Hi, we sell inspection gear to power-line, roof and wind-turbine crews, and they keep asking us for a drone. I'd like our own: an outdoor inspection drone with a stabilised thermal and ordinary camera, built for us under contract, about 10,000 a year. Crews drive to a site, set up on rough ground with gloves on, fly, and pack up again. It's a premium tool, so reliability comes before the last bit of cost, but we still have to sell it against others.

It must carry 1.61 kg in all at the camera mount, our camera included, and stay up 24 minutes with that full load. Ready to fly with batteries and camera it should weigh under 6 kg. With the propellers turning it may take up no more than 1 m by 1 m, and 450 mm in height. For transport, the airframe has to go into a case 800 mm long and 300 mm wide inside; legs, propellers and camera may come off for that, but without tools. Changing batteries must be tool-free too, and a battery fault in the air mustn't drop the aircraft. The camera has to look straight down and at least 25° above level, and sit at least 40 mm off the ground when parked. Weather: IP43, from -20 to 45 °C. Service is through an ordinary USB-C lead.

The maker builds housings and assembles electronics. They can pay for permanent tooling at this volume, but skilled bench hands are few, so parts should go together without hand fitting.

## Design

**What the load and the weather ask for**

I budget 4.53 kg for the aircraft with batteries. With 1.61 kg of payload it takes off at 6.14 kg, so four rotors would hover at 6.14 × 9.81 / 4 = 15 N each. For gusts and climbing I size the structure for twice that, 30 N. For a hard landing I take 3 g on one skid: 6.14 × 9.81 × 3 = 181 N.

**Four rotors inside one metre**

Six rotors could survive a motor failure. But with 22 mm between tips, six propellers in a 1 m square can be only about 327 mm across, 0.50 m² of disc. Four can be 489 mm, 0.75 m². Hover power falls with the root of the area, so six would need about 22% more. Flight time matters more here, so I take four. A lost motor then brings the aircraft down, and that stays open: the buyer must say whether crews can always keep the ground below clear, as its manual would have to demand.

I use 432 mm propellers on a 643 mm diagonal. That gives 887 mm over the discs and keeps the arms short for the case.

**Packing it down**

Rigid arms would leave the motors 455 mm apart, about 500 mm wide over the mounts, against a 300 mm case. Plug-in arms would fit, but each joint would then need 15 A contacts out in the wet. So the arms fold by 55°, the front pair forward and the rear pair aft, with their wires unbroken.

Each arm turns in a forked stub on two short 4 mm pins, which leave the middle free for the wires. A threaded sleeve slides its cone over the fork's ends. At 30 N and 218 mm the fold sees 6.5 N m. If the sleeve carries it all between cone and thread, about 20 mm apart, each end takes about 330 N. An O-ring is meant to stop the sleeve from walking back; as creep in the nylon can slacken the cone, a vibration test in the heat must show that it does. A disc spring gives about 0.7 N m of friction; a folded arm needs at most 0.35 kg × 9.81 × 0.2 m × sin 9° = 0.11 N m when carried upright.

The arms are 22 mm carbon tubes with 1 mm walls. Where the tube leaves its root, 30 N × 161 mm over 331 mm³ is only 15 MPa, so stiffness decides: a 16 mm tube would bend 2.7 times as far. They rise 9° outward.

**Rotors and propellers**

At full load the air needs about 98 W per rotor (15 N × 6.5 m/s). With a real blade I estimate 150 W at 4,300 rpm, or 0.33 N m. The motor is rated for 0.45 N m. Twice the thrust takes about 0.67 N m, against a peak of 0.7. But at full load the front pair carries about a tenth more and would need 0.74 N m, which is missed. A direct-drive outrunner at 350 rpm/V does this without gears. Two 686 bearings carry the shaft, and a clip under the lower one takes the lift.

The blades fold on 6 mm shoulder screws. Each pulls an estimated 850 N at full speed, so a link plate joins the two screws and the pulls cancel. Its net section of 8.9 mm² would see 95 MPa if it bore everything. 6061-T6 yields at about 276 MPa, but the holes raise the stress locally, so the plate's fatigue life over repeated starts has to be worked out. Propellers come off by a push and a turn, and the two hands have different stud circles, so neither fits the wrong motor.

**Batteries that back each other up**

One large pack is simpler, but one fault ends the flight. I use two 175 Wh packs, joined through ideal diodes. At full load the aircraft draws about 36 A; either pack's 80 A connector and AWG10 leads can carry that alone.

The packs hang under the rear half, where their weight works against the camera's ahead of the nose. Their lids' edges run in grooves, and one quarter-turn bar holds both. A Hall sensor keeps the rotors from starting while it is open.

**Camera and legs**

Three direct-drive motors turn the camera. With about 0.5 kg balanced to 1 mm on roll and tilt, gravity asks 0.005 N m of motors rated at 0.1. Pegs stop roll and tilt 4° beyond their driven ranges, before the wires wind up. Four hollow silicone balls isolate the mount, each with a pin that catches the plate if the rubber tears. The camera comes off by a bayonet with a sprung pin.

The legs are fixed, lean 15° and plug in with one thumb screw each. The worst landing puts all 181 N on one end of a skid. The 16 mm skid tube then sees 181 N × 137 mm = 25 N m at its joint, or 149 MPa. The 20 mm strut has the load 155 mm off lengthwise and 71 mm sideways, 171 mm in all: 31 N m, or 114 MPa. Both have to be set against the tube maker's bending strength, less what the strut's 3.1 mm cross holes cost, and then proved by a drop test. A cross wall in the frame links the two sides.

**How the pieces are made**

- Frame, stubs, mounts, hubs and gimbal arms are die-cast A380. One casting gathers bosses, ribs and cooling lands, at the price of draft. Critical holes are drilled or reamed in jigs.
- Body and arm covers are moulded PC-ABS. Keel, sleeves and blades are PA6-GF30.
- Motor bases, bells and the camera coupling are turned from 6061, because their fits must run true.
- Carbon tubes come in cut to length, those of arms and legs also drilled. Motor stators and magnet rings, gimbal servos, cameras, bearings, connectors and screws are bought too.

**Wires and heat**

Each arm carries an AWG14 pair, signal wires and an antenna lead. The drive board sits under its motor, and its transistors cool into the cast mount. In the body a tail fan draws air past the vision module's sink. The inertial sensors ride on 25 g of steel and soft foam, tuned to 30 Hz, below the rotors' 66 to 75 Hz.

**Assembly and service**

Motors are built first, then arms with their looms. Stubs and arms go on the frame, followed by keel, boards and covers, then legs, gimbal, propellers and packs. Motor leads are soldered to the drive board outside its cup, and can be reached that way again.

**Check against the brief**

- Payload 1.61 kg: to be tested. With all of it at the mount the balance moves about 22 mm forward from where the standard camera puts it, and the front rotors carry about a tenth more.
- 24 minutes: missed. At 6.14 kg, 350 Wh / 821 W gives 25.6 minutes to empty. Adding up pieces and wires gives about 0.4 kg over budget, which cuts this to about 23 minutes, with no landing reserve. That mass has to come out, which leaves only 1.6 minutes to land, so the packs must grow too; by how much has to be worked out. Stronger motors must come with them, or, up to 6.4 kg at take-off, a balance further aft, as the front pair's 0.7 N m peak gives twice the lift only up to 6.14 × 0.7 / (0.67 × 1.1) = 5.8 kg at take-off.
- Under 6 kg: to be checked with the larger packs. As drawn it is met, at 5.16 kg budgeted and about 5.57 kg with pieces and wires added up. Once the excess is out, the packs may gain at most 6 − 5.16 = 0.84 kg.
- 1 m square and 450 mm high: met, at 887 mm and 425 mm.
- Case: met. The folded airframe is under 700 mm long and about 200 mm wide.
- No tools for packing or batteries: met. Each sleeve takes over seven turns, which is slow.
- Gloves and rough ground: to be tested. The camera's 12 mm latch knob and the 8 mm power button are the smallest grips in setting up and packing, and must grow if gloved hands can't work them.
- Battery fault: to be tested. Braking rotors send current back, and diodes bridged to take it would let a failing pack pull on the sound one. So the rotors coast instead of braking and the diodes stay unbridged, at some loss of quickness in gusts. One pack covers steady flight, but not the 104 A that all four motors can draw for seconds. Once a pack drops out, the flight controller holds the motors to the current that the other is rated for, and never above its connector's 80 A.
- Camera view: met, 30° up and 30° past straight down. The fixed legs enter some sideways views.
- Parked clearance: met, at 80 mm with the camera level. No brake holds it level once the power is off, so the legs are sized for any way it may hang: its furthest corner, √(48² + 30² + 39²) = 69 mm from its axes' crossing, clears the ground by 110 − 69 = 41 mm. The corner's rounding gives back more than the 2.5 mm that the dampers can sag. Legs 30 mm shorter would leave only about 34 mm with the camera tilted fully up, and less if it is rolled too.
- IP43: to be tested. Motors are open, and the keel's bottom joint is left unsealed as a drain. The bells' 5 mm vents and the 2 mm gap under their rims let in the 1 mm wire that the first digit bars: the vents must be screened and the gap narrowed, or the buyer asked whether the rating may leave out the motors.
- -20 to 45 °C: to be tested. Packs have heaters.
- USB-C: met, at the tail.
- No hand fitting: met for the pieces, but 32 cable sets, the soldering, blade pairing and rotor balancing still need bench time. Those hours have to be worked out with the maker, and work bought in if its hands are too few.
- Cost: not costed. That has to be done, against rival drones' prices, before release.

The model that follows has neither the lighter pieces and larger packs that the 24 minutes need, nor the stronger motors or better balance that must come with them, and all of this holds up its release.

design.py (build123d, millimetres) builds the pieces and their assembly, and ends with product, the parts list, where each made piece names the folder of its shop programs. Its other words: bodies: what moves as one, the first standing still; joins: how the copies of a body hold; joints: a tree, each at 0 in the pose drawn; stops: copies that meet at the end of a range; followers: pushed along until they touch; order: each copy with the way it comes from, and how far; show: about six seconds of the product at work; yearly: how many are made in a year; spec: the ratings, loads, sizes and flows of such a product; drives: what moves each axis; tools: tool points with their payload; balances: it walks, flies, swims or balances; harnesses: wires and cables with their ends, holds and runs, cut to length. Part 1 of 4:

FILE: design.py
"""Folding inspection quadcopter, 643 mm between rotors, with two packs and a three-axis gimbal camera.

x points aft, y to the aircraft's right, z up. The origin lies on the floor amid the rotors.
A function with cast=True gives the piece as it leaves the die, before it is machined.
"""

import math
from collections import namedtuple
from functools import cache

from build123d import *


def sin(degrees):
    return math.sin(math.radians(degrees))


def cos(degrees):
    return math.cos(math.radians(degrees))


def tan(degrees):
    return math.tan(math.radians(degrees))


def circle_of(radius, count, first=0):
    return [(radius * cos(first + 360 * k / count), radius * sin(first + 360 * k / count)) for k in range(count)]


def corners_of(x, y):
    return [(x, y), (-x, y), (-x, -y), (x, -y)]


# ---------------------------------------------------------------- sizes

DRAFT, CAST_DRAFT, CORE_DRAFT = 1, 1.5, 2  # inside corners that are drawn sharp take the toolmaker's R 0.5
SKIN = 1.6  # wall of the moulded covers
PCB, BOARD_HOLE = 1.6, 2.7
PITCH = {2.5: 0.45, 3: 0.5, 4: 0.7, 6: 1}
CLEAR = {2.2: 2.5, 2.5: 2.9, 3: 3.4, 4: 4.3, 6: 6.6}
GLUE = 0.2  # on the diameter of a bonded seat
PAD_T, PAD_GAP = 1.25, 1  # thermal pads, free and fitted

# Airframe
DIAGONAL = 643
ROTOR_XY = DIAGONAL / 2 * cos(45)
FRAME_Z = 284  # the frame's underside above the floor; the body's heights count from it
FRONT_SPLAY, REAR_SPLAY, DIHEDRAL = 55, 49, 9
STUB_Y, STUB_Z = 48, 21  # where an arm's axis leaves the frame
NOSE_X, TAIL_X, FRAME_HALF, FRAME_H = -121, 89, 62, 42
FRAME_WALL, FRAME_DRAFT, FRAME_CORNER, FRAME_EDGE = 1.8, 2, 4, 3
RIB_W, RIB_DEPTH, RIB_H = 9, 6, 37  # tapped ribs behind stubs and sockets
END_RIB_Y, END_RIB_W, END_RIB_DEPTH, END_RIB_H = 15.5, 18, 4.5, 16
FLOOR_RIBS, FLOOR_RIB_H = (3.5, 30), 6
WEB_X, WEB_T, WEB_H = -27.3, 3.8, 32  # the cross wall that carries the legs' moments
LEG_WALL_T = 5  # the side walls between the legs' ribs
LAND_W = 26  # the raised floor that cools the vision module
ARM_PORT_D, AIR_PORT_D, WIRE_PORT_D = 12, 22, 8
ARM_LEADS_D, FINE_LEADS_D = 5.5, 4.5  # bores of the grommets
WELL_X, WELL_L, WELL_W = -36.3, 13, 66  # wire way between keel and frame
FEED_X = -97  # the gimbal lead's way out

# Top shell: height, inset and corner radius of its sections
SHELL_ROWS = [(0, 0, 4), (7, 1.5, 8), (15, 9, 16), (22, 24, 22)]
SHELL_ROOM = [(-1, 1.6, 3), (6.5, 3.1, 7), (13.8, 10.1, 15), (20.4, 24.4, 21)]
GASKET_T, GASKET_W, GASKET_GAP, SHELL_FOOT_D = 3, 3.2, 2, 7.4
SHELL_Z, SHELL_H = FRAME_H + GASKET_GAP, SHELL_ROWS[-1][0]
SHELL_SCREWS = [(x, y) for x in (-70, 42) for y in (-54.5, 54.5)]
SPINE_PLAN = [(58, -20), (58, 20), (44, 30), (-5, 30), (-88, 16), (-88, -16), (-5, -30), (44, -30)]
SPINE_H = 3
SPINE_ROOF = SHELL_H + SPINE_H - SKIN
GNSS_X, TOP_BEACON_X, TOP_RANGER_X = 24, -22, -60
GNSS_W, GNSS_T = 36, 8

# Nose and tail covers, on their walls: across, up, out
COVER_W, COVER_H, NOSE_DEPTH, TAIL_DEPTH = 61, 37, 15, 13
COVER_UP, COVER_CORNER = 1.5, 7
COVER_SEAL_T, COVER_GAP = 1.5, 1
COVER_SCREWS = [(-20, -9), (20, -9)]
STEREO_UP, STEREO_BASE, STEREO_LENS_D = 10, 40, 8
PILOT_UP, PILOT_LENS_D = -4, 11
SENSOR_T = 7  # depth of the sensor modules
PANEL_AT, PANEL_DEPTH, BUTTON_D, USB_W, USB_H = (20, 8), 10, 8, 10, 5
BUTTON_PITCH, BUTTON_NUT_T = 0.75, 2
FAN_W, FAN_T, FAN_SCREWS = 25, 10, [(-10, -10), (10, -10)]
RANGER_L, RANGER_W, BEACON_D = 18, 9, 10
INLETS, MESH_T = [(-11.75, -5), (11.75, -5)], 0.3  # pairs of slots in the nose
SEAT = 2  # plastic under a cover screw's head

# Boards in the body
BOARD_Z = 10
POWER_X, POWER_L, POWER_W = 14, 78, 98
STACK_X, STACK_HOLES = 24, corners_of(24, 24)
FLIGHT_L, FLIGHT_W = 60, 60
CORE_X, CORE_L, CORE_W = -67, 46, 90
CORE_HOLES, SINK_HOLES = [(0, -40), (0, 40)], [(0, -23), (0, 23)]
PACK_WIRES, PACK_WIRE_HOLE = [(-15, 20), (-15, 12)], 3.4
ARM_PLUGS = [(-8, -42), (-8, 42), (34, -42), (34, 42)]
ANTENNA_PLUGS = [(-8.75, -34), (-8.75, 34), (8.75, -34), (8.75, 34)]
MODULE_W, MODULE_T = 26, 4
SINK_L, SINK_W, SINK_BASE, SINK_H, SINK_FINS, SINK_FIN_PITCH, SINK_FIN = 28, 54, 3, 16, 7, 5.5, 1.4
SHORT_SPACER, MIDDLE_SPACER, LONG_SPACER, SPACER_STUD = 5, 15, 35, 5
FLIGHT_Z = BOARD_Z + PCB + MIDDLE_SPACER
SINK_Z = BOARD_Z + PCB + SHORT_SPACER
# the inertial sensors ride on 25 g of steel and a soft foam frame of 1 N/mm: 30 Hz, under the rotors' 75 Hz
IMU_AT, IMU_W, IMU_WEIGHT_H, IMU_FOAM_W, IMU_FOAM_T = (66, 18), 20, 8, 3, 6
IMU_FOAM = (IMU_W, IMU_W, 4, IMU_FOAM_W, IMU_FOAM_T)

# Arm fold: x along the arm from the pin
HINGE_OUT, FOLD = 20, 55
FORK_D, FORK_GAP, FORK_FLOOR, FORK_REACH = 26, 17, 7, 16
CONE_FROM, CONE_D = 6, 24.2  # the cone that the sleeve wedges on
FLANGE_W, FLANGE_H, FLANGE_T = 39, 32, 4
STUB_SCREWS = corners_of(15.5, 11)
STUB_BORE, STUB_RECESS_D, STUB_RECESS = 12, 17.5, 3.8  # the recess clears the frame's grommet
PIN_D, PIN_L, PIN_FROM = 4, 8, 4.8
TONGUE_D, TONGUE_T, TONGUE_SHOULDER = 23.8, 16.9, 16.5
WIRE_WAY, WIRE_SLOT_TO = 9, 6
LOCK_THREAD, LOCK_PITCH, THREAD_FROM, THREAD_TO = 28, 1.5, 27, 43
ROOT_FLOOR, ROOT_END, ROOT_END_D = 30, 58, 25.4
SLEEVE_D, SLEEVE_END, SLEEVE_RELIEF, SLEEVE_RIBS = 33, 50, 20, 12
SLEEVE_THREAD_TO, SLEEVE_BORE = 34, LOCK_THREAD + 0.4
BRAKE_D, BRAKE_CORD, BRAKE_FROM, BRAKE_W = 25, 2, 45, 3  # an O-ring in the sleeve's bore keeps it from walking back
DISC_D, DISC_BORE, DISC_T = 12.5, 6.2, 0.5  # a disc spring in the fork, 280 N, holds the folded arm with 0.7 N m
SLEEVE_TRAVEL = THREAD_FROM - FORK_REACH
ARM_D, TUBE_WALL = 22, 1
RIVET_D, RIVET_HEAD_D, RIVET_IN = 2.5, 4.5, 5  # two rivets clock and back up each bonded end of an arm

# Arm tip: from where the arm's axis crosses the rotor's, x outward
MOUNT_D, MOUNT_RIM, MOUNT_WAIST, MOUNT_TOP, MOUNT_WALL, MOUNT_ROOF = 46, -19, -3, 22, 1.6, 3
SOCKET_D, SOCKET_FLOOR, SOCKET_END = 26, 26, 52
MOTOR_SCREWS = circle_of(12.5, 4, 45)
# the motor's leads pass a notch in the drive board and loop to its pads, so that it is soldered and serviced outside the cup
LEAD_X, LEAD_HOLE, NOTCH_X, LEADS = -15.5, 6.8, -14.6, [(14.4, -4.4), (14.4, 0), (14.4, 4.4)]
DRIVE_D, DRIVE_Z, DRIVE_HOLES = 39.6, 13, [(0, -16), (0, 16)]
DRIVE_PAD_X, DRIVE_PAD_L, DRIVE_PAD_W, FET_H = 3.4, 11, 14, 1
DRIVE_SUPPLY, DRIVE_WIRE_HOLE = [(7, -12), (12, -12)], 2.2
TIP_BOTTOM, TIP_FLOOR = -25.5, 3
POD_X, POD_D, POD_END_D, POD_END = 13.5, 16, 12.5, -82
LAMP_X, LAMP_D, LAMP_FLANGE_D, LAMP_FLANGE_T, DRAIN_D = -9, 12, 15, 1.2, 2
ANTENNA_L, ANTENNA_T = 70, 0.8

# Rotor motor: from the mount's top
MOTOR_D, BASE_T, BASE_TUBE_D, BASE_STEP_D, BASE_H = 42, 5, 16, 19, 25
PILOT_D, PILOT_H = 16, 1
STATOR_D, STATOR_Z, STATOR_H, STATOR_SLOTS, WINDING_OVER = 35, 9, 15, 12, 2.5
AIR_GAP, MAGNETS, YOKE_BORE, YOKE_Z, YOKE_TOP = 0.3, 14, 39.6, 7, 28
BEARING_BORE, BEARING_D, BEARING_W = 6, 13, 5
BEARINGS_Z = (-PILOT_H, BASE_H - BEARING_W)
BELL_TOP, BELL_ROOF, BELL_SPIGOT, BELL_HUB_D, BELL_VENTS = 35, 29, 2, 26, circle_of(15, 8)
PRELOAD_H = 1.5  # a wave spring takes up the stack's tolerance, and preloads both bearings with 12 to 21 N
SHAFT_D, SHAFT_END, SHAFT_HEAD_D, SHAFT_HEAD_H = BEARING_BORE - 0.01, -3.4, 7.97, 12
CLIP_GROOVE_D, CLIP_T, SHIM_T = 5, 0.7, 0.3
CLIP_Z = BEARINGS_Z[0] - SHIM_T - CLIP_T

# Propeller, 17 x 6 inch: station, chord, thickness, leading edge and pitch angle
BLADE_ROWS = [(5, 11, 4.4, 5.5, 0), (15, 15, 4.5, 7.5, 3), (30, 28, 4.2, 12, 13), (50, 40, 3.6, 16, 19), (78, 42, 3.2, 16.5, 15),
              (112, 36, 2.7, 14, 11), (150, 28, 2.1, 11, 8.5), (182, 19, 1.7, 7, 7), (201, 10, 1.3, 2, 6.5)]
BLADE_EDGE, BLADE_CAMBER = 0.8, 0.04  # blunt edges
PIVOT_R, EYE_D, EYE_T = 15, 16, 5.2
HUB_T, HUB_BAR_W, HUB_D, HUB_BORE = 12, 13, 33, 8
# Quick release: the hub is pushed down over two studs and turned; a spring lifts their heads into seats.
# Each hand has its own stud circle, so that a propeller fits only a motor that turns its way: radius, angle of the seat and of the keyhole
STUDS = {"CCW": (9.5, 115, 65), "CW": (11, 65, 115)}
STUD_D, STUD_L, STUD_HEAD_D, STUD_THREAD, STUD_THREAD_L, STUD_SUNK, HUB_GAP = 4, 6, 7, 3, 5, 1, 2.4
HUB_TOP = BELL_TOP + HUB_GAP + HUB_T
PIVOT_D, PIVOT_L, PIVOT_SUNK, PIVOT_THREAD, PIVOT_THREAD_L = 6, 14, 6, 4, 6  # a blade pulls 850 N at full speed
NYLON_T, PIVOT_WAVE_T, LINK_T, LINK_W, LINK_HOLE = 0.5, 0.8, 1.5, 12, PIVOT_D + 0.05

# Legs: z up the strut from the socket's top
LEG_X, LEG_TOP_Y, LEG_TOP_Z, LEG_LEAN = -14, 76.5, 320, 15
STRUT_D, SKID_D, SKID_L = 20, 16, 338
CUSHION_D, CUSHION_L, CUSHION_END = 24, 34, 3
LEG_L = (LEG_TOP_Z - CUSHION_D / 2) / cos(LEG_LEAN)
BARREL_D, BARREL_L, BARREL_RIB, LEG_FLANGE_W, LEG_FLANGE_L = 27, 40, 15, 46, 28
LEG_SCREWS = [(x, z) for x in (-17.5, 17.5) for z in (-11, 5)]
PLUG_IN, PLUG_COLLAR, PLUG_COLLAR_D, PLUG_SPIGOT, PLUG_BORE, THUMB_AT = 25, 3, 23, 22, 11, 12
TEE_L, TEE_D, TEE_H, TEE_SOCKET_D, TEE_FLOOR, TEE_DRAFT = 36, 21, 40, 24.5, 11, 0.55
COLLAR_L, COLLAR_D = 20, 19
DOWEL_D, PLUG_DOWEL_AT, TEE_DOWEL_AT, TEE_DOWEL_L = 3, -15, 28, 24  # cross pins set the skid's heading

# Keel and packs
KEEL_FRONT, KEEL_STEP, KEEL_REAR, KEEL_H = -46, -25, 91, 89
KEEL_HALF, BULKHEAD_HALF, KEEL_WALL, KEEL_DRAFT = 15.9, 50, 2, 0.6
KEEL_SCREWS = [(-35.5, -41), (-35.5, 41), (-10, 0), (74, 0)]
BOTTOM_SCREWS = [(-52, -30), (-52, 30), (97, 0)]
BOTTOM_T, BOTTOM_SCREW_L = 2, 9.5
DOWN_STEREO_X, DOWN_RANGER_X, DOWN_BEACON_X = 52, 6, -20
PACK_FRONT, PACK_REAR, PACK_Y, PACK_Z = -23, 94, 18, -43.7
PACK_L, PACK_H, PACK_T, PACK_EDGE = PACK_REAR - PACK_FRONT, 78, 57, 7
LID_H, LID_T, RAIL_PLAY, RAIL_W, RAIL_H = 86.6, 3, 0.15, 2.2, 4  # the lid's edges are the runners
FLARE, FLARE_L = 2.5, 10  # the grooves' mouths
CELLS_T, CELL_PAD_T, CELL_PAD_W = 48, 6, 6  # the cells may swell by 9% into the window of a foam frame
CELL_PAD = (PACK_L - 18, PACK_H - 17, 8, CELL_PAD_W, CELL_PAD_T)
PACK_VENT_X, PACK_VENT_D, MEMBRANE_D = -34, 3, 10
CONTACT_Y, CONTACT_W, CONTACT_H, CONTACT_DEPTH, CONTACT_FLANGE = 27, 10, 28, 5, 1.8
BLADES_AT, GUIDES_AT, GUIDE_D = (-7.5, -5, 0, 5, 7.5), (-11.2, 11.2), 3  # two blades to a pole
CONTACT_FLOAT = 0.5  # the socket follows the pack each way, further than the rails let that move
CONTACT_RECESS = (CONTACT_W + 4 + 2 * CONTACT_FLOAT, CONTACT_H + 6 + 2 * CONTACT_FLOAT)
LOCK_X, LOCK_L, LOCK_W, LOCK_HUB_D, LOCK_PEG_R, LOCK_PEG_D = PACK_REAR + 0.3, 60, 12, 27, 8.5, 4
LOCK_PIN_D, LOCK_PIN_L, LOCK_PIN_THREAD, LOCK_PIN_THREAD_L, LOCK_WAVE_T, LOCK_TURN, LOCK_PEG_AT = 4, 8, 3, 4, 0.5, 90, 135
DETENT_AT, DETENT_D, DETENT_L, DETENT_BALL, DIMPLE_D = 290, 6, 7, 5, 3.8  # it lets go at 12 N on the bar's end
DETENT_SINK = (DETENT_BALL - math.sqrt(DETENT_BALL**2 - DIMPLE_D**2)) / 2
HALL_AT, HALL_D, HALL_L, LOCK_MAGNET_T = 350, 4, 10, 2  # the rotors don't start unless the lock is shut

# Gimbal mount
PAN_X = -138
DAMPERS = corners_of(50, 44)
BRACKET_SCREWS = [(24, -13), (24, 13)]
EAR_T, EAR_D, EAR_HOLE, SPIDER_T, SPIDER_ARM = 2.5, 17, 10.5, 4, 10
BRACKET_DROP, DAMPER_H, DAMPER_D, PLATE_DROP = 22, 18, 16.5, 17
DAMPER_BORE, DAMPER_WALL, DAMPER_WAIST, DAMPER_LIP, DAMPER_SAG, CATCH_D, CATCH_HEAD_D = 8, 2.3, 12.5, 2.5, 2.5, 3, 14
DAMPER_END = DAMPER_H / 2 + EAR_T + DAMPER_LIP
PLATE_Z = FRAME_Z - BRACKET_DROP - 2 * EAR_T - DAMPER_H - PLATE_DROP
BRACKET_SLOPE, PLATE_SLOPE = (38, 57), (28, 57)  # radii between which the arms slope
SOCKET_SCREWS = circle_of(14, 3, 60)
# Bayonet, inside: three unevenly spaced flats let the head in one way only; a sprung pin locks it after the turn
COUPLING_D, COUPLING_H, COUPLING_ROOF, CONTACTS_D = 46, 20, 5, 12
GRIP_H, HEAD_D, HEAD_H = 5, 36, COUPLING_H - COUPLING_ROOF - 0.3
LUG_D, LUG_Z, LUG_T, LUG_FLAT, LUG_FLATS, LUG_PLAY, BAYONET_TURN = 41.5, 7.1, 2, 18.2, (0, 135, 240), 0.3, 60
SEAL_D, SEAL_CORD, SEAL_Z, SEAL_W = 33.5, 1.5, 11, 2
LATCH_AT, LATCH_THREAD, LATCH_D, LATCH_IN, LATCH_L = circle_of(14.3, 1, 120)[0], 6, 3, 3, 16
PEG_R, PEG_AT, PEG_L = 12.5, 270, 8  # a pin in an arc slot ends the turn both ways
SCREW_WELL = 5.2

# Gimbal
SERVO_D, SERVO_H, SERVO_BORE, SERVO_SCREWS = 35, 16, 7, circle_of(12.5, 3, 60)
SERVO_SOCKET, SERVO_WAY = 6.3, 19  # bus socket, and the hole that clears its plug
ELBOW_T, ELBOW_W, ELBOW_FLOOR, ELBOW_COVER_T = 10, 20, 2.5, 1.5
PAN_ELBOW = (62, 76, 30)  # reach, drop and inner radius
ROLL_ELBOW = (34, 68, 10)
HEAD_Z = PLATE_Z - COUPLING_H
ACCESS_D = 18  # the way to the plug and wires under an arm's first motor
# End stops: pegs meet a little beyond the driven ranges, before the wires wind up
ROLL_RANGE, TILT_RANGE, OVERRUN = (-90, 60), (-120, 30), 4
STOP_D, ROLL_STOP_R, ROLL_STOP_L, ROLL_STOP_BOSS, TILT_STOP_R, TILT_STOP_H = 4, 21.5, 20, 8, 23.5, 2.5
ROLL_STOP_AT = ROLL_RANGE[1] + OVERRUN + 30  # the roll arm's flank meets it 30 degrees ahead of its middle
ROLL_EAR_AT = ROLL_STOP_AT - ROLL_RANGE[0] + OVERRUN + math.degrees((STOP_D + DOWEL_D) / 2 / ROLL_STOP_R)
TILT_LUGS_AT = [-end - math.copysign(OVERRUN + math.degrees(STOP_D / TILT_STOP_R), end) for end in TILT_RANGE]

# Camera: x aft, y down, z along the tilt axis; it is balanced on the tilt axis, and with its arm on the roll axis, to about 1 mm
CAMERA_FRONT, CAMERA_REAR, CAMERA_H, CAMERA_CORNER, CAMERA_WALL = -26, 48, 60, 10, 1.6
CAMERA_LEFT, CAMERA_SEAM, CAMERA_RIGHT = -39, -32, 31
CAMERA_RIM, CAMERA_X, CAMERA_L = CAMERA_SEAM - COVER_GAP, (CAMERA_FRONT + CAMERA_REAR) / 2, CAMERA_REAR - CAMERA_FRONT
TILT_SEAT = ROLL_ELBOW[0] - SERVO_H
Lens = namedtuple("Lens", "y z bore hood seat length")  # hood and seat stand out from the front wall
THERMAL = Lens(3, -11, 31, 11, 4, 35)
VISUAL = Lens(-16, 8, 13, 4, 2.5, 16)
PROCESSOR_X, PROCESSOR_Z, PROCESSOR_SOCKETS = 27, TILT_SEAT - SEAT - LONG_SPACER, [(34, y, 3) for y in (9, 0, -9)]
# the cover's pillars: place and top of the shell's boss; the rear pair holds the processor
PILLARS = [(CAMERA_X + x, y, PROCESSOR_Z + LONG_SPACER - PCB * (x < 0)) for x, y in corners_of(19, 22)]
CARD_X, CARD_L, CARD_W = 37, 17, 6  # the memory card's window

# ---------------------------------------------------------------- places

Arm = namedtuple("Arm", "name heading run wall hinge root tip motor rotor hand")
Bore = namedtuple("Bore", "on d depth thread ream sink", defaults=(0, False, 0))


def level(z, x=0, y=0, up=1):
    return Plane((x, y, z), (1, 0, 0), (0, 0, up))


def spot(plane, x, y, out=0, way=1):
    """A plane at a point of another one, facing the same way or against it."""
    return Plane(plane.from_local_coords((x, y, out)), plane.x_dir, plane.z_dir * way)


def flanks(axis, along, d):
    """Two opposite points on a round's skin, facing in."""
    return [Plane(axis.from_local_coords((side * d / 2, 0, along)), axis.z_dir, axis.x_dir * -side) for side in (-1, 1)]


def wall_at(x, y, heading):
    """The frame's leaning outer wall, facing out."""
    out = (cos(heading) * cos(FRAME_DRAFT), sin(heading) * cos(FRAME_DRAFT), -sin(FRAME_DRAFT))
    return Plane((x, y, STUB_Z), (-sin(heading), cos(heading), 0), out)


def arm_at(name, aft, right, blade_angle):
    splay = REAR_SPLAY if aft > 0 else FRONT_SPLAY
    heading = right * (splay if aft > 0 else 180 - splay)
    run = (ROTOR_XY - STUB_Y) / sin(splay)
    x, y = aft * (ROTOR_XY - run * cos(splay)), right * STUB_Y
    start = Pos(x, y, FRAME_Z + STUB_Z) * Rot(0, 0, heading)
    hinge = start * Rot(0, -DIHEDRAL, 0) * Pos(HINGE_OUT, 0, 0)
    root = hinge * Rot(180 * (aft * right > 0), 0, 0)  # one root serves both hands, turned over
    tip = start * Pos(run, 0, run * tan(DIHEDRAL))
    motor = tip * Pos(0, 0, MOUNT_TOP)
    return Arm(name, heading, run, wall_at(x, y, heading), hinge, root, tip, motor, motor * Rot(0, 0, blade_angle - heading), "CCW" if aft * right < 0 else "CW")


def elbow_face(reach, drop, _):
    """Where a gimbal arm carries its second motor."""
    return Plane((reach, 0, -drop), (0, 0, 1), (-1, 0, 0))


def on_lock(angle):
    return LOCK_PEG_R * cos(angle), LOCK_PEG_R * sin(angle)


def lens_plane(y, z, *_):
    return Plane((CAMERA_FRONT, y, z), (0, 0, 1), (-1, 0, 0))


BODY = Pos(0, 0, FRAME_Z)
ARMS = [arm_at("front left", -1, -1, -65), arm_at("front right", -1, 1, -63), arm_at("rear left", 1, -1, 82), arm_at("rear right", 1, 1, 47)]
NOSE_WALL, TAIL_WALL = wall_at(NOSE_X, 0, 180), wall_at(TAIL_X, 0, 0)
SIDE_WALLS = [wall_at(LEG_X, side * FRAME_HALF, side * 90) for side in (-1, 1)]
NOSE, TAIL = (BODY * wall.offset(COVER_GAP).location for wall in (NOSE_WALL, TAIL_WALL))
FAN, SHELL = BODY * TAIL_WALL.location, BODY * Pos(0, 0, SHELL_Z)
IMU = BODY * Pos(*IMU_AT, FRAME_WALL)
WIRE_PORTS = [BODY * Pos(FEED_X, 0, 0), *(BODY * spot(TAIL_WALL, side * PANEL_AT[0], PANEL_AT[1], way=-1).location for side in (-1, 1))]
LEGS = [Pos(LEG_X, 0, 0) * Rot(0, 0, turn) * Pos(0, LEG_TOP_Y, LEG_TOP_Z) * Rot(LEG_LEAN, 0, 0) for turn in (180, 0)]
SKIDS = [leg * Pos(0, 0, -LEG_L) * Rot(0, way, 0) for leg in LEGS for way in (-90, 90)]
PACKS = [BODY * Plane(((PACK_FRONT + PACK_REAR) / 2, side * PACK_Y, PACK_Z), (1, 0, 0), (0, side, 0)).location for side in (-1, 1)]
ALONG = Plane.YZ  # turns a piece's z along an arm
ACROSS = Plane((0, 0, 0), (0, 1, 0), (0, 0, 1))  # a leg's axis, with x along its cross pins
STUB_WALL = Plane(Pos(-HINGE_OUT, 0, 0) * Rot(0, DIHEDRAL + FRAME_DRAFT, 0) * ALONG.location)
LEG_WALL = Plane(LEGS[1].inverse() * BODY * SIDE_WALLS[1].location)
TUBE_WAY = Plane((0, 0, 0), (0, 1, 0), (-cos(DIHEDRAL), 0, -sin(DIHEDRAL)))
CONTACTS = [Plane((PACK_FRONT - CONTACT_FLANGE, side * CONTACT_Y, PACK_Z), (0, 1, 0), (1, 0, 0)) for side in (-1, 1)]
LOCK_FACE = Plane((LOCK_X, 0, PACK_Z), (0, 1, 0), (1, 0, 0))
LOCK, BOTTOM = BODY * LOCK_FACE.location, BODY * level(-KEEL_H, up=-1).location
THUMB = Plane((0, BARREL_RIB - (BARREL_L - THUMB_AT - 4) * tan(CAST_DRAFT), THUMB_AT - BARREL_L), (1, 0, 0), (0, 1, 0))
PIVOTS = [arm.rotor * Rot(0, 0, turn) * Pos(PIVOT_R, 0, HUB_TOP) for arm in ARMS for turn in (0, 180)]
LAMPS = [arm.tip * Pos(LAMP_X, 0, TIP_BOTTOM + TIP_FLOOR) for arm in ARMS]
ARM_PORTS = [BODY * spot(arm.wall, 0, 0, way=-1).location for arm in ARMS]
BRACKET, PLATE = Pos(PAN_X, 0, FRAME_Z) * Rot(180, 0, 0), Pos(PAN_X, 0, PLATE_Z)
BALLS = [PLATE * Pos(x, y, PLATE_DROP + EAR_T + DAMPER_H / 2) for x, y in DAMPERS]
HEAD, PAN = Pos(PAN_X, 0, HEAD_Z), Pos(PAN_X, 0, HEAD_Z - SERVO_H)
LATCH = HEAD * Pos(*LATCH_AT, COUPLING_H - COUPLING_ROOF)
PEG = level(COUPLING_H, *circle_of(PEG_R, 1, PEG_AT)[0], -1)
ROLL_SEAT = PAN * elbow_face(*PAN_ELBOW).location
ROLL_STOP = spot(elbow_face(*PAN_ELBOW), ROLL_STOP_R * sin(ROLL_STOP_AT), ROLL_STOP_R * cos(ROLL_STOP_AT))
TURNED_OVER = Pos(0, 0, SERVO_H) * Rot(180, 0, 0)
ROLL = ROLL_SEAT * Rot(0, 0, 90) * TURNED_OVER
TILT_FACE = ROLL * elbow_face(*ROLL_ELBOW).location
CAMERA = Plane((ROLL * Pos(0, 0, -ROLL_ELBOW[1])).position, (1, 0, 0), (0, 1, 0)).location
PROCESSOR = CAMERA * Pos(0, 0, PROCESSOR_Z)

# ---------------------------------------------------------------- drilled, reamed and tapped holes


def tapped(on, size, depth, blind=False):
    return Bore(on, size, depth + 3 * PITCH[size] * blind, depth)


def rivet_holes(axis, along, d):
    return [Bore(on, RIVET_D, 3, sink=round(RIVET_HEAD_D + d - ROOT_END_D, 1)) for on in flanks(axis, along, d)]


FRAME_BORES = [
    *(tapped(spot(arm.wall, x, y, way=-1), 3, RIB_DEPTH + 1) for arm in ARMS for x, y in STUB_SCREWS),
    *(tapped(spot(wall, x, y, way=-1), 3, RIB_DEPTH + 1) for wall in SIDE_WALLS for x, y in LEG_SCREWS),
    *(tapped(spot(wall, x, y, way=-1), 2.5, END_RIB_DEPTH + 1) for wall in (NOSE_WALL, TAIL_WALL) for x, y in COVER_SCREWS),
    *(tapped(spot(TAIL_WALL, x, y, way=-1), 2.5, END_RIB_DEPTH + 1) for x, y in FAN_SCREWS),
    *(Bore(spot(arm.wall, 0, 0, way=-1), ARM_PORT_D, 3) for arm in ARMS),
    *(Bore(spot(wall, 0, 0, way=-1), AIR_PORT_D, END_RIB_DEPTH + 1) for wall in (NOSE_WALL, TAIL_WALL)),
    *(Bore(spot(TAIL_WALL, side * PANEL_AT[0], PANEL_AT[1], way=-1), WIRE_PORT_D, 3) for side in (-1, 1)),
    *(tapped(level(FRAME_H, x, y, -1), 2.5, 5, blind=True) for x, y in SHELL_SCREWS),
]
FLOOR_BOSSES, FLOOR_BOSS_H = [*KEEL_SCREWS, *((PAN_X + x, y) for x, y in BRACKET_SCREWS)], 6.5
BOARD_BOSSES = [*((STACK_X + x, y) for x, y in STACK_HOLES), *((CORE_X + x, y) for x, y in CORE_HOLES + SINK_HOLES)]
FRAME_BORES += [tapped(level(0, x, y), 3, FLOOR_BOSS_H + 1) for x, y in FLOOR_BOSSES]
FRAME_BORES += [tapped(level(BOARD_Z, x, y, -1), 2.5, 5.5, blind=True) for x, y in BOARD_BOSSES]
STUB_BORES = [Bore(level(FORK_D / 2, up=-1), PIN_D, FORK_D + 2, ream=True),
              *(Bore(spot(STUB_WALL, x, y), CLEAR[3], FLANGE_T + 0.5) for x, y in STUB_SCREWS)]
ROOT_BORES = [Bore(level(TONGUE_T / 2, up=-1), PIN_D + 0.04, TONGUE_T + 2, ream=True), *rivet_holes(ALONG, ROOT_END - RIVET_IN, ROOT_END_D)]
MOUNT_BORES = [Bore(spot(TUBE_WAY, 0, 0, SOCKET_END, -1), ARM_D + GLUE, SOCKET_END - SOCKET_FLOOR),
               Bore(spot(TUBE_WAY, 0, 0, SOCKET_END, -1), STUB_BORE + 0.5, SOCKET_END - 19), *rivet_holes(TUBE_WAY, SOCKET_END - RIVET_IN, SOCKET_D + 0.2),
               *(tapped(level(DRIVE_Z + PCB, x, y), 2.5, 4.2, blind=True) for x, y in DRIVE_HOLES)]
BASE_BORES = [*(tapped(level(0, x, y), 3, BASE_T + 1) for x, y in MOTOR_SCREWS), Bore(level(0, LEAD_X), LEAD_HOLE, BASE_T + 1)]
BELL_BORES = [*(tapped(level(BELL_TOP, x, y, -1), STUD_THREAD, BELL_TOP - BELL_ROOF + 1) for radius, seat, _ in STUDS.values() for x, y in circle_of(radius, 2, seat)),
              *(Bore(level(BELL_ROOF, x, y), 5, BELL_TOP - BELL_ROOF + 0.5) for x, y in BELL_VENTS)]
LEG_SOCKET_BORES = [Bore(spot(THUMB, 0, 0, way=-1), CLEAR[4], 7), Bore(level(-BARREL_L), STRUT_D, PLUG_IN + 3, ream=True),
                    *(Bore(spot(LEG_WALL, x, y), CLEAR[3], FLANGE_T + 0.5) for x, y in LEG_SCREWS)]
PLUG_BORES = [*(tapped(on, 4, 7) for on in flanks(ACROSS, THUMB_AT, STRUT_D)), Bore(flanks(ACROSS, PLUG_DOWEL_AT, STRUT_D - 2)[0], DOWEL_D + 0.1, STRUT_D)]
COUPLING_BORES = [tapped(level(COUPLING_H, x, y, -1), d, COUPLING_ROOF + 2) for d, places in ((3, SOCKET_SCREWS), (LATCH_THREAD, [LATCH_AT])) for x, y in places]
COUPLING_BORES += [Bore(PEG, DOWEL_D, COUPLING_ROOF + 2, ream=True)]
SINK_BORES = [Bore(level(0, x, y), CLEAR[2.5], SINK_BASE + 0.5) for x, y in SINK_HOLES]
PAN_ARM_BORES = [Bore(spot(ROLL_STOP, 0, 0, ROLL_STOP_BOSS, -1), DOWEL_D + 0.1, ROLL_STOP_BOSS)]
CAMERA_BORES = [tapped(level(z, x, y), 2.5, 6, blind=True) for x, y, z in PILLARS]

# Flats where a gate is trimmed off: point on the parting line, the way out, the side of the line, width and depth
STUB_GATE = (STUB_WALL.from_local_coords((FLANGE_W / 2 + 0.2, 0, 0)), STUB_WALL.x_dir, STUB_WALL.z_dir, 6, 1.2)
MOUNT_GATE = ((MOUNT_D / 2 + 0.35, 0, MOUNT_WAIST), (1, 0, 0), (0, 0, -1), 6, 2.6)
BLADE_GATE = ((-EYE_D / 2 - 0.1, 0, 0), (-1, 0, 0), (0, 0, 1), 2.4, 2)
HUB_GATE = ((0, HUB_D / 2 + 0.1, 0), (0, 1, 0), (0, 0, 1), 3.4, 1.4)
ELBOW_GATE = ((0, SERVO_D / 2 + 0.4, -ELBOW_T), (0, 1, 0), (0, 0, 1), 4, 2.2)


def spider_gate(drop):
    return (DAMPERS[0][0] + EAR_D / 2 + 0.15, DAMPERS[0][1], drop), (1, 0, 0), (0, 0, 1), 3.6, 2.2


# ---------------------------------------------------------------- sketches and features


def outline(points, radius=0, on=Plane.XY):
    anticlockwise = sum(a[0] * b[1] - a[1] * b[0] for a, b in zip(points, [*points[1:], points[0]])) > 0
    with BuildSketch(on) as sketch:
        Polygon(*(points if anticlockwise else points[::-1]), align=None)
        if radius:
            fillet(sketch.vertices(), radius)
    return sketch.sketch


def pad(length, width, radius=0, on=Plane.XY):
    return outline(corners_of(length / 2, width / 2), radius, on)


def oval(length, width, on=Plane.XY, turn=0):
    with BuildSketch(on) as sketch:
        SlotOverall(length, width, rotation=turn)
    return sketch.sketch


def turned(profile, on=Plane.XY, mode=Mode.ADD):
    """Revolves a profile of diameters and heights about a plane's normal."""
    section = outline([(d / 2, z) for d, z in profile], on=Plane(on.origin, on.x_dir, -on.y_dir))
    return revolve(section, Axis(on.origin, on.z_dir), mode=mode)


def post(d, height, on=Plane.XY, draft=0, mode=Mode.ADD):
    """A round boss or hole that narrows by its draft."""
    return turned([(0, 0), (d, 0), (d - 2 * height * tan(draft), height), (0, height)], on, mode)


def drill(bores):
    for on, d, depth, thread, _, sink in bores:
        core = d - PITCH[d] if thread else d
        mouth = [(sink + 1, -0.5), (d, (sink - d) / 2)] if sink else [(d, -0.5)]
        step = [(d, thread), (core, thread)] if 0 < thread < depth else []
        end = core if step else d
        turned([(0, -0.5), *mouth, *step, (end, depth), (0, depth + 0.3 * end)], on, Mode.SUBTRACT)


def gate_flat(point, outward, into, width, depth):
    extrude(pad(1.2, width + 0.4, 0, spot(Plane(point, outward, into), -0.6, 0)), depth + 0.1)


def highest(builder, axis=Axis.Z):
    return builder.edges().group_by(axis)[-1]


# ---------------------------------------------------------------- body


def frame_plan(z, inset=0):
    """Corners of the frame's eight walls at a height, inset from their outer skin."""
    grow = (z - STUB_Z) * tan(FRAME_DRAFT) - inset
    front, rear = ((arm.heading, arm.wall.origin.X * cos(arm.heading) + STUB_Y * sin(arm.heading)) for arm in ARMS[1::2])
    walls = [(heading, out + grow) for heading, out in ((0, TAIL_X), rear, (90, FRAME_HALF), front, (180, -NOSE_X))]
    right = [((p * sin(b) - q * sin(a)) / sin(b - a), (q * cos(a) - p * cos(b)) / sin(b - a)) for (a, p), (b, q) in zip(walls, walls[1:])]
    return right + [(x, -y) for x, y in right[::-1]]


def cooling_land(inset):
    with BuildPart() as land:
        extrude(pad(LAND_W + 2 - 2 * inset, LAND_W + 2 - 2 * inset, 4 - inset, level(0, CORE_X)), BOARD_Z - PAD_GAP - inset, taper=5)
    return land.part


def rail_plan(side, inner, end):
    """One wall of a pack's groove; both open like a funnel toward the tail."""
    front, mouth = PACK_FRONT + 3, end - FLARE_L
    if inner:
        face, back = PACK_Y - RAIL_PLAY, KEEL_HALF + 0.2
        plan = [(front, face), (mouth, face), (end, face - 0.7), (end, back), (front, back)]
    else:
        face = PACK_Y + LID_T + RAIL_PLAY
        plan = [(front, face), (mouth, face), (end, face + FLARE), (end, face + FLARE + RAIL_W), (mouth, face + RAIL_W), (front, face + RAIL_W)]
    return [(x, side * y) for x, y in plan]


def make_centre_frame(cast=False):
    with BuildPart() as frame:
        extrude(outline(frame_plan(0), FRAME_CORNER), FRAME_H, taper=-FRAME_DRAFT)
        fillet(frame.edges().group_by(Axis.Z)[0], FRAME_EDGE)
        with BuildPart(mode=Mode.SUBTRACT) as room:
            extrude(outline(frame_plan(FRAME_H, FRAME_WALL), FRAME_CORNER, level(FRAME_H, up=-1)), FRAME_H - FRAME_WALL, taper=FRAME_DRAFT)
            fillet(room.edges().group_by(Axis.Z)[0], FRAME_EDGE - FRAME_WALL)
            # ribs that take the screws of stubs, leg sockets and end covers
            ribs = [(arm.wall, x, RIB_W, RIB_DEPTH, RIB_H) for arm in ARMS for x, _ in STUB_SCREWS[:2]]
            ribs += [(wall, x, RIB_W, RIB_DEPTH, RIB_H) for wall in SIDE_WALLS for x, _ in LEG_SCREWS[::2]]
            ribs += [(wall, 0, 2 * LEG_SCREWS[-1][0], LEG_WALL_T, RIB_H) for wall in SIDE_WALLS]
            ribs += [(wall, side * END_RIB_Y, END_RIB_W, END_RIB_DEPTH, END_RIB_H) for wall in (NOSE_WALL, TAIL_WALL) for side in (-1, 1)]
            for wall, x, width, depth, height in ribs:
                foot = Plane(wall.from_local_coords((x, -STUB_Z / cos(FRAME_DRAFT), 0)), wall.x_dir, (0, 0, 1))
                extrude(pad(width, 2 * depth, 2, foot), height, taper=FRAME_DRAFT, mode=Mode.SUBTRACT)
            for x, y in SHELL_SCREWS:
                extrude(oval(19, 9, level(0, x, y + math.copysign(5, y)), 90), FRAME_H, taper=CORE_DRAFT, mode=Mode.SUBTRACT)
            for x in FLOOR_RIBS:
                extrude(pad(2.8, 2 * FRAME_HALF, 0, level(0, x)), FLOOR_RIB_H, taper=4, mode=Mode.SUBTRACT)
            extrude(pad(WEB_T, 2 * FRAME_HALF, 0, level(0, WEB_X)), WEB_H, taper=1.7, mode=Mode.SUBTRACT)
            add(cooling_land(0), mode=Mode.SUBTRACT)
            key = IMU_W - 2 * IMU_FOAM_W  # locates the inertial unit's foam by its window
            extrude(pad(key, key, 1.5, level(0, *IMU_AT)), FRAME_WALL + 1, taper=4, mode=Mode.SUBTRACT)
            for x, y in FLOOR_BOSSES:
                post(7.5, FLOOR_BOSS_H, level(0, x, y), 3, Mode.SUBTRACT)
            for x, y in BOARD_BOSSES:
                post(6.5, BOARD_Z, level(0, x, y), 3, Mode.SUBTRACT)
        # upper rails of the packs
        for side in (-1, 1):
            extrude(outline(rail_plan(side, False, TAIL_X - 5), on=level(0, up=-1)), RAIL_H, taper=3)
            extrude(outline(rail_plan(side, True, TAIL_X - 5), on=level(0, up=-1)), RAIL_H - 1.5, taper=3)
        add(cooling_land(FRAME_WALL), mode=Mode.SUBTRACT)
        extrude(pad(WELL_L, WELL_W, 3, level(0, WELL_X)), FRAME_WALL, mode=Mode.SUBTRACT)
        post(WIRE_PORT_D, FRAME_WALL, level(0, FEED_X), mode=Mode.SUBTRACT)
        if not cast:
            drill(FRAME_BORES)
    return frame.part


def crown(rows):
    with BuildPart() as body:
        loft([outline(frame_plan(FRAME_H, inset), radius, level(z)) for z, inset, radius in rows])
    return body.part


def make_top_shell():
    with BuildPart() as shell:
        add(crown(SHELL_ROWS))
        extrude(outline(SPINE_PLAN, 8, level(SHELL_H)), SPINE_H, taper=45)
        with BuildPart(mode=Mode.SUBTRACT):
            add(crown(SHELL_ROOM))
            extrude(outline([(x - math.copysign(1, x + 5), y - math.copysign(1, y)) for x, y in SPINE_PLAN], 7, level(SHELL_H - SKIN)), SPINE_H, taper=45)
            for x, y in SHELL_SCREWS:
                post(7.6, SHELL_H, level(-2, x, y), -DRAFT, Mode.SUBTRACT)
        # screw wells, whose feet limit the gasket's squeeze
        for x, y in SHELL_SCREWS:
            post(SHELL_FOOT_D, GASKET_GAP, level(0, x, y, -1))
            post(5.2, SHELL_H, level(SEAT - GASKET_GAP, x, y), -DRAFT, Mode.SUBTRACT)
            post(CLEAR[2.5], SEAT, level(-GASKET_GAP, x, y), mode=Mode.SUBTRACT)
        post(BEACON_D + 0.2, SKIN, level(SPINE_ROOF, TOP_BEACON_X), mode=Mode.SUBTRACT)
        extrude(oval(RANGER_L + 0.2, RANGER_W + 0.2, level(SPINE_ROOF, TOP_RANGER_X)), SKIN, mode=Mode.SUBTRACT)
        # ledges that locate the satellite receiver
        for side in (-1, 1):
            extrude(pad(1, GNSS_W - 10, 0, level(SPINE_ROOF, GNSS_X + side * (GNSS_W / 2 + 0.7), up=-1)), 2)
    return shell.part


def gasket_window():
    """Corners of the gasket's inner edge, with an ear round each of the shell's feet."""
    right = frame_plan(FRAME_H, GASKET_W)[:4]
    edge, half = right[1][1], SHELL_FOOT_D / 2 + GASKET_W
    right[2:2] = [corner for x, y in SHELL_SCREWS[::-2] for corner in ((x + half, edge), (x + half, y - half), (x - half, y - half), (x - half, edge))]
    return right + [(x, -y) for x, y in right[::-1]]


def make_shell_gasket():
    with BuildPart() as gasket:
        extrude(outline(frame_plan(FRAME_H), FRAME_CORNER + 1), GASKET_T)
        extrude(outline(gasket_window(), 2), GASKET_T, mode=Mode.SUBTRACT)
        for x, y in SHELL_SCREWS:
            post(SHELL_FOOT_D, GASKET_T, level(0, x, y), mode=Mode.SUBTRACT)
    return gasket.part


def cowl(depth, inset=0):
    """The solid shape of an end cover, inset from its skin."""
    with BuildPart() as body:
        extrude(pad(COVER_W - 2 * inset, COVER_H - 2 * inset, COVER_CORNER - inset, level(0, 0, COVER_UP)), depth - inset, taper=4)
        fillet(highest(body), 3 - inset)
    return body.part


def end_cover(depth):
    with BuildPart() as cover:
        add(cowl(depth))
        with BuildPart(mode=Mode.SUBTRACT):
            add(cowl(depth, SKIN))
            for x, y in COVER_SCREWS:
                post(7.6, depth, level(0, x, y), -DRAFT, Mode.SUBTRACT)
        for x, y in COVER_SCREWS:
            post(SHELL_FOOT_D, COVER_GAP, level(0, x, y, -1))
            post(5.2, depth, level(SEAT - COVER_GAP, x, y), -DRAFT, Mode.SUBTRACT)
            post(CLEAR[2.5], SEAT, level(-COVER_GAP, x, y), mode=Mode.SUBTRACT)
    return cover.part


def foam_frame(length, width, corner, rim=GASKET_W, thickness=COVER_SEAL_T):
    with BuildPart() as foam:
        extrude(pad(length, width, corner), thickness)
        extrude(pad(length - 2 * rim, width - 2 * rim, corner - rim), thickness, mode=Mode.SUBTRACT)
    return foam.part


def make_cover_gasket():
    return foam_frame(COVER_W, COVER_H, COVER_CORNER)


def vent(count, length, on):
    for k in range(count):  # air slots
        extrude(oval(length, 1.8, spot(on, 3.5 * (k - (count - 1) / 2), 0), 90), SKIN, mode=Mode.SUBTRACT)


def make_nose_cover():
    with BuildPart() as cover:
        add(end_cover(NOSE_DEPTH))
        for x, y, d in ((-STEREO_BASE / 2, STEREO_UP, STEREO_LENS_D), (STEREO_BASE / 2, STEREO_UP, STEREO_LENS_D), (0, PILOT_UP, PILOT_LENS_D)):
            post(d + 3.4, 1.2, level(NOSE_DEPTH, x, y), 20)
            post(d + 0.2, SKIN + 1.2, level(NOSE_DEPTH - SKIN, x, y), -DRAFT, Mode.SUBTRACT)
        for x, y in INLETS:
            vent(2, 13, level(NOSE_DEPTH - SKIN, x, y))
    return cover.part


def make_tail_cover():
    with BuildPart() as cover:
        add(end_cover(TAIL_DEPTH))
        inside = TAIL_DEPTH - SKIN
        vent(7, FAN_W - 3, level(inside))
        post(BUTTON_D + 0.1, SKIN, level(inside, -PANEL_AT[0], PANEL_AT[1]), mode=Mode.SUBTRACT)
        extrude(oval(USB_W + 0.1, USB_H + 0.1, level(inside, *PANEL_AT), 90), SKIN, mode=Mode.SUBTRACT)
    return cover.part


def make_heat_sink():
    with BuildPart() as sink:
        with BuildSketch(Plane.YZ):
            Rectangle(SINK_W, SINK_BASE, align=(Align.CENTER, Align.MIN))
            with GridLocations(SINK_FIN_PITCH, 0, SINK_FINS, 1):
                Rectangle(SINK_FIN, SINK_H, align=(Align.CENTER, Align.MIN))
        extrude(amount=SINK_L / 2, both=True)
        drill(SINK_BORES)
    return sink.part


def bare_board(length, width, holes):
    with BuildPart() as board:
        extrude(pad(length, width, 3), PCB)
        for x, y in holes:
            post(BOARD_HOLE, PCB, level(0, x, y), mode=Mode.SUBTRACT)
    return board.part


def make_power_board():
    with BuildPart() as board:
        add(bare_board(POWER_L, POWER_W, [(x + STACK_X - POWER_X, y) for x, y in STACK_HOLES]))
        for side in (-1, 1):
            for x, y in PACK_WIRES:
                post(PACK_WIRE_HOLE, PCB, level(0, x - POWER_X, side * y), mode=Mode.SUBTRACT)
    return board.part


def make_flight_controller():
    return bare_board(FLIGHT_L, FLIGHT_W, STACK_HOLES)


def make_inertial_board():
    return bare_board(IMU_W, IMU_W, [])


def make_inertial_weight():
    with BuildPart() as weight:
        extrude(pad(IMU_W, IMU_W), IMU_WEIGHT_H)
    return weight.part


def make_inertial_foam():
    return foam_frame(*IMU_FOAM)


def make_core_board():
    return bare_board(CORE_L, CORE_W, CORE_HOLES + SINK_HOLES)


# ---------------------------------------------------------------- keel and packs


def keel_plan(grow):
    right = [(KEEL_REAR + grow, KEEL_HALF + grow), (KEEL_STEP + grow, KEEL_HALF + grow), (KEEL_STEP + grow, BULKHEAD_HALF + grow), (KEEL_FRONT - grow, BULKHEAD_HALF + grow)]
    return right + [(x, -y) for x, y in right[::-1]]


def keel_foot(on):
    """Outline of the keel's foot and of the bottom cover."""
    rail = PACK_Y + LID_T + RAIL_PLAY + RAIL_W + FLARE + 0.5
    right = [(KEEL_REAR + 11, 6), (KEEL_REAR + 3, rail), (KEEL_STEP + 2, rail), (KEEL_STEP + 2, BULKHEAD_HALF + 2), (KEEL_FRONT - 3, BULKHEAD_HALF + 2), (KEEL_FRONT - 11, BULKHEAD_HALF - 14)]
    return outline(right + [(x, -y) for x, y in right[::-1]], 1.5, on)


def keel_tower(inset):
    with BuildPart() as tower:
        extrude(outline(keel_plan(KEEL_H * tan(KEEL_DRAFT) - inset), 1.2, level(-KEEL_H)), KEEL_H - inset, taper=KEEL_DRAFT)
    return tower.part


def make_keel():
    with BuildPart() as keel:
        add(keel_tower(0))
        extrude(keel_foot(level(-KEEL_H)), KEEL_WALL)
        for side in (-1, 1):  # lower rails of the packs
            for inner in (False, True):
                extrude(outline(rail_plan(side, inner, KEEL_REAR - 1), on=level(KEEL_WALL - KEEL_H)), RAIL_H - 1, taper=3)
        for x, y in BOTTOM_SCREWS:
            extrude(oval(12, 5.2, level(-KEEL_H, x - math.copysign(3.4, x), y)), BOTTOM_SCREW_L + 0.5, taper=DRAFT)
            post(1.8, BOTTOM_SCREW_L - 1, level(-KEEL_H, x, y), mode=Mode.SUBTRACT)
        for face in CONTACTS:
            extrude(pad(*CONTACT_RECESS, 1, face), 1, mode=Mode.SUBTRACT)
        # seat and stop peg of the lock, with holes for its insert, detent and sensor
        post(LOCK_HUB_D, 4, spot(LOCK_FACE, 0, 0, way=-1), -DRAFT)
        post(LOCK_PEG_D, 2, spot(LOCK_FACE, *on_lock(LOCK_PEG_AT)))
        add(keel_tower(KEEL_WALL), mode=Mode.SUBTRACT)
        for d, place in ((4, (0, 0)), (DETENT_D - 0.06, on_lock(DETENT_AT)), (HALL_D + GLUE, on_lock(HALL_AT))):
            post(d, 6, spot(LOCK_FACE, *place, way=-1), mode=Mode.SUBTRACT)
        post(DETENT_D + 0.7, 1, spot(LOCK_FACE, *on_lock(DETENT_AT), way=-1), mode=Mode.SUBTRACT)
        for face in CONTACTS:
            extrude(pad(CONTACT_W + 2 * CONTACT_FLOAT, CONTACT_H + 2 * CONTACT_FLOAT, 0, face), -4, mode=Mode.SUBTRACT)
        extrude(pad(WELL_L, WELL_W, 3, level(0, WELL_X, up=-1)), KEEL_WALL, mode=Mode.SUBTRACT)
        for x, y in KEEL_SCREWS:
            post(CLEAR[3], KEEL_WALL, level(0, x, y, -1), mode=Mode.SUBTRACT)
    return keel.part

def make_bottom_cover():
    # its joint is the keel's lowest point, and is left unsealed as the drain
    with BuildPart() as cover:
        extrude(keel_foot(Plane.XY), BOTTOM_T, taper=3)
        for side in (-1, 1):
            extrude(pad(PACK_L - 20, 1.2, 0, level(0, PACK_FRONT + PACK_L / 2, side * (KEEL_HALF - KEEL_WALL), -1)), 2)
            lens = level(0, DOWN_STEREO_X + side * STEREO_BASE / 2)
            post(STEREO_LENS_D + 3.4, 0.8, lens.offset(BOTTOM_T), 20)
            post(STEREO_LENS_D + 0.2, BOTTOM_T + 1, lens, -DRAFT, Mode.SUBTRACT)
        extrude(oval(RANGER_L + 0.2, RANGER_W + 0.2, level(0, DOWN_RANGER_X)), BOTTOM_T, mode=Mode.SUBTRACT)
        post(BEACON_D + 0.2, BOTTOM_T, level(0, DOWN_BEACON_X), mode=Mode.SUBTRACT)
        for x, y in BOTTOM_SCREWS:
            post(CLEAR[2.2], BOTTOM_T, level(0, x, y), mode=Mode.SUBTRACT)
    return cover.part


def pack_tub(inset):
    with BuildPart() as tub:
        extrude(pad(PACK_L - 2 * inset, PACK_H - 2 * inset, PACK_EDGE + 2 - inset, level(LID_T)), PACK_T - LID_T - inset, taper=DRAFT)
        fillet(highest(tub), PACK_EDGE - inset)
    return tub.part


def contact_notch():
    with BuildPart() as notch:
        extrude(pad(10, CONTACT_H + 1.3, 0, level(LID_T, -PACK_L / 2)), CONTACT_Y + CONTACT_W / 2 - PACK_Y - LID_T + 0.2, taper=3)
    return notch.part


def make_battery_case():
    with BuildPart() as case:
        add(pack_tub(0))
        add(pack_tub(SKIN), mode=Mode.SUBTRACT)
        add(contact_notch(), mode=Mode.SUBTRACT)
        post(PACK_VENT_D, SKIN, level(PACK_T - SKIN, PACK_VENT_X), mode=Mode.SUBTRACT)
        for k in range(5):  # finger grip
            extrude(oval(44, 1.6, level(PACK_T, PACK_L / 2 - 13 - 4 * k), 90), 0.6, taper=20)
    return case.part


def make_battery_lid():
    with BuildPart() as lid:
        extrude(pad(PACK_L, LID_H, 4), LID_T)
        extrude(pad(PACK_L - 16, PACK_H - 14, 6), 1, taper=45, mode=Mode.SUBTRACT)
        for side in (-1, 1):  # tongues that locate the case for welding
            extrude(pad(PACK_L - 24, 1.2, 0, level(LID_T, 0, side * (PACK_H / 2 - SKIN - 0.7))), 1.5)
    return lid.part


def make_cell_pad():
    return foam_frame(*CELL_PAD)


def make_battery_lock():
    with BuildPart() as lock:
        height = LOCK_PIN_L - LOCK_WAVE_T
        extrude(oval(LOCK_L, LOCK_W), 3.5, taper=3)
        post(LOCK_HUB_D, 3.5, draft=3)
        post(9.6, height, draft=DRAFT)
        extrude(oval(LOCK_L - 8, 3), height, taper=2)
        post(LOCK_PIN_D + 0.2, height, mode=Mode.SUBTRACT)
        with BuildSketch():  # the stop peg's quarter turn, with play at its sides only
            with BuildLine():
                track = CenterArc((0, 0), LOCK_PEG_R, LOCK_PEG_AT - LOCK_TURN + 1, LOCK_TURN - 2)
            SlotArc(track, LOCK_PEG_D + 0.4)
        extrude(amount=2.2, mode=Mode.SUBTRACT)
        for turn in (0, LOCK_TURN):  # the detent's dimples, shut and open
            post(DIMPLE_D, 1.5, level(0, *on_lock(DETENT_AT - turn)), mode=Mode.SUBTRACT)
        post(HALL_D + GLUE, LOCK_MAGNET_T + 0.2, level(0, *on_lock(HALL_AT)), mode=Mode.SUBTRACT)
    return lock.part


# ---------------------------------------------------------------- arms


def make_hinge_stub(cast=False):
    with BuildPart() as stub:
        back = -HINGE_OUT - 5
        extrude(pad(FLANGE_W + 0.3, FLANGE_H, 4, ALONG.offset(back)), 15, taper=CAST_DRAFT)
        split(bisect_by=STUB_WALL.offset(FLANGE_T), keep=Keep.BOTTOM)
        turned([(0, back), (FORK_D + 1.2, back), (FORK_D, CONE_FROM), (CONE_D, FORK_REACH), (0, FORK_REACH)], ALONG)
        split(bisect_by=STUB_WALL, keep=Keep.TOP)
        post(STUB_BORE + 1, -back, ALONG.offset(back), CORE_DRAFT, Mode.SUBTRACT)
        post(STUB_RECESS_D, STUB_RECESS - HINGE_OUT - back, ALONG.offset(back), CORE_DRAFT, Mode.SUBTRACT)
        with BuildSketch():  # the cheeks end in an arc about the pin
            with Locations((FORK_REACH, 0)):
                Rectangle(FORK_REACH, 2 * FORK_REACH)
            Circle(FORK_REACH - 0.1, mode=Mode.SUBTRACT)
        extrude(amount=FORK_D, both=True, mode=Mode.SUBTRACT)
        floor, inner, outer = (0.5 - FORK_FLOOR, FORK_GAP / 2 - 1.1, FORK_GAP / 2 - 0.3) if cast else (-FORK_FLOOR, FORK_GAP / 2, FORK_GAP / 2)
        gap = [(floor, -inner), (FORK_REACH, -outer), (FORK_REACH, outer), (floor, inner)]
        extrude(outline(gap, on=Plane.XZ), FORK_D, both=True, mode=Mode.SUBTRACT)
        gate_flat(*STUB_GATE)
        if not cast:
            drill(STUB_BORES)
    return stub.part


def tongue_tail():
    """Corners of the tongue's tail: one flat meets the fork's floor when open, the other when folded."""
    half = TONGUE_D / 2 + 1
    folded = (-FORK_FLOOR * cos(FOLD), FORK_FLOOR * sin(FOLD))
    return [(-FORK_FLOOR, -half), (-FORK_FLOOR, 0), folded, (folded[0] + (half - folded[1]) * tan(FOLD), half)]


def make_arm_root(cast=False):
    with BuildPart() as root:
        tail, seat, land, land_end = -FORK_FLOOR - 0.5, ARM_D + GLUE, LOCK_THREAD - 0.2, BRAKE_FROM + BRAKE_W + 1.5
        if cast:
            turned([(0, tail), (TONGUE_D - 1.4, tail), (TONGUE_D, THREAD_FROM), (LOCK_THREAD + 1.6, THREAD_FROM), (LOCK_THREAD + 0.6, land_end + 0.4),
                    (ROOT_END_D + 1.2, land_end + 0.4), (ROOT_END_D + 0.6, ROOT_END + 0.5), (0, ROOT_END + 0.5)], ALONG)
            post(seat - 0.6, ROOT_END - ROOT_FLOOR, spot(ALONG, 0, 0, ROOT_END + 0.5, -1), CAST_DRAFT, Mode.SUBTRACT)
        else:
            turned([(0, tail), (TONGUE_D - 1.4, tail), (TONGUE_D, THREAD_FROM), (LOCK_THREAD, THREAD_FROM), (LOCK_THREAD, THREAD_TO), (land, THREAD_TO + 0.2),
                    (land, BRAKE_FROM), (BRAKE_D, BRAKE_FROM), (BRAKE_D, BRAKE_FROM + BRAKE_W), (land, BRAKE_FROM + BRAKE_W), (land, land_end),
                    (ROOT_END_D, land_end), (ROOT_END_D, ROOT_END), (seat + 1, ROOT_END), (seat, ROOT_END - 0.5), (seat, ROOT_FLOOR), (0, ROOT_FLOOR)], ALONG)
        # the wires' way: a funnel from the tube, and a slot between the ears
        turned([(0, WIRE_SLOT_TO), (WIRE_WAY, WIRE_SLOT_TO), (WIRE_WAY + 3, TONGUE_SHOULDER), (ARM_D - 3, ROOT_FLOOR), (ARM_D - 2.8, ROOT_FLOOR + 1), (0, ROOT_FLOOR + 1)], ALONG, Mode.SUBTRACT)
        slot = [(tail, -WIRE_WAY / 2 - 0.7), (WIRE_SLOT_TO, -WIRE_WAY / 2 - 0.1), (WIRE_SLOT_TO, WIRE_WAY / 2 + 0.1), (tail, WIRE_WAY / 2 + 0.7)]
        extrude(outline(slot, on=Plane.XZ), FORK_D, both=True, mode=Mode.SUBTRACT)
        thin, thick, shoulder = (0.3, 0.9, TONGUE_SHOULDER - 0.5) if cast else (0, 0, TONGUE_SHOULDER)
        for side in (-1, 1):
            flat = [(tail, side * (TONGUE_T / 2 + thin)), (shoulder, side * (TONGUE_T / 2 + thick)), (shoulder, side * FORK_D), (tail, side * FORK_D)]
            extrude(outline(flat, on=Plane.XZ), FORK_D, both=True, mode=Mode.SUBTRACT)
        if not cast:
            a, b, c, d = tongue_tail()
            with BuildSketch():
                with BuildLine():
                    Polyline(c, d, (tail - 1, d[1]), (tail - 1, a[1]), a, b)
                    RadiusArc(b, c, FORK_FLOOR)
                make_face()
            extrude(amount=FORK_D, both=True, mode=Mode.SUBTRACT)
            post(DISC_D + 0.2, DISC_T, level(TONGUE_T / 2, up=-1), mode=Mode.SUBTRACT)
            drill(ROOT_BORES)
    return root.part
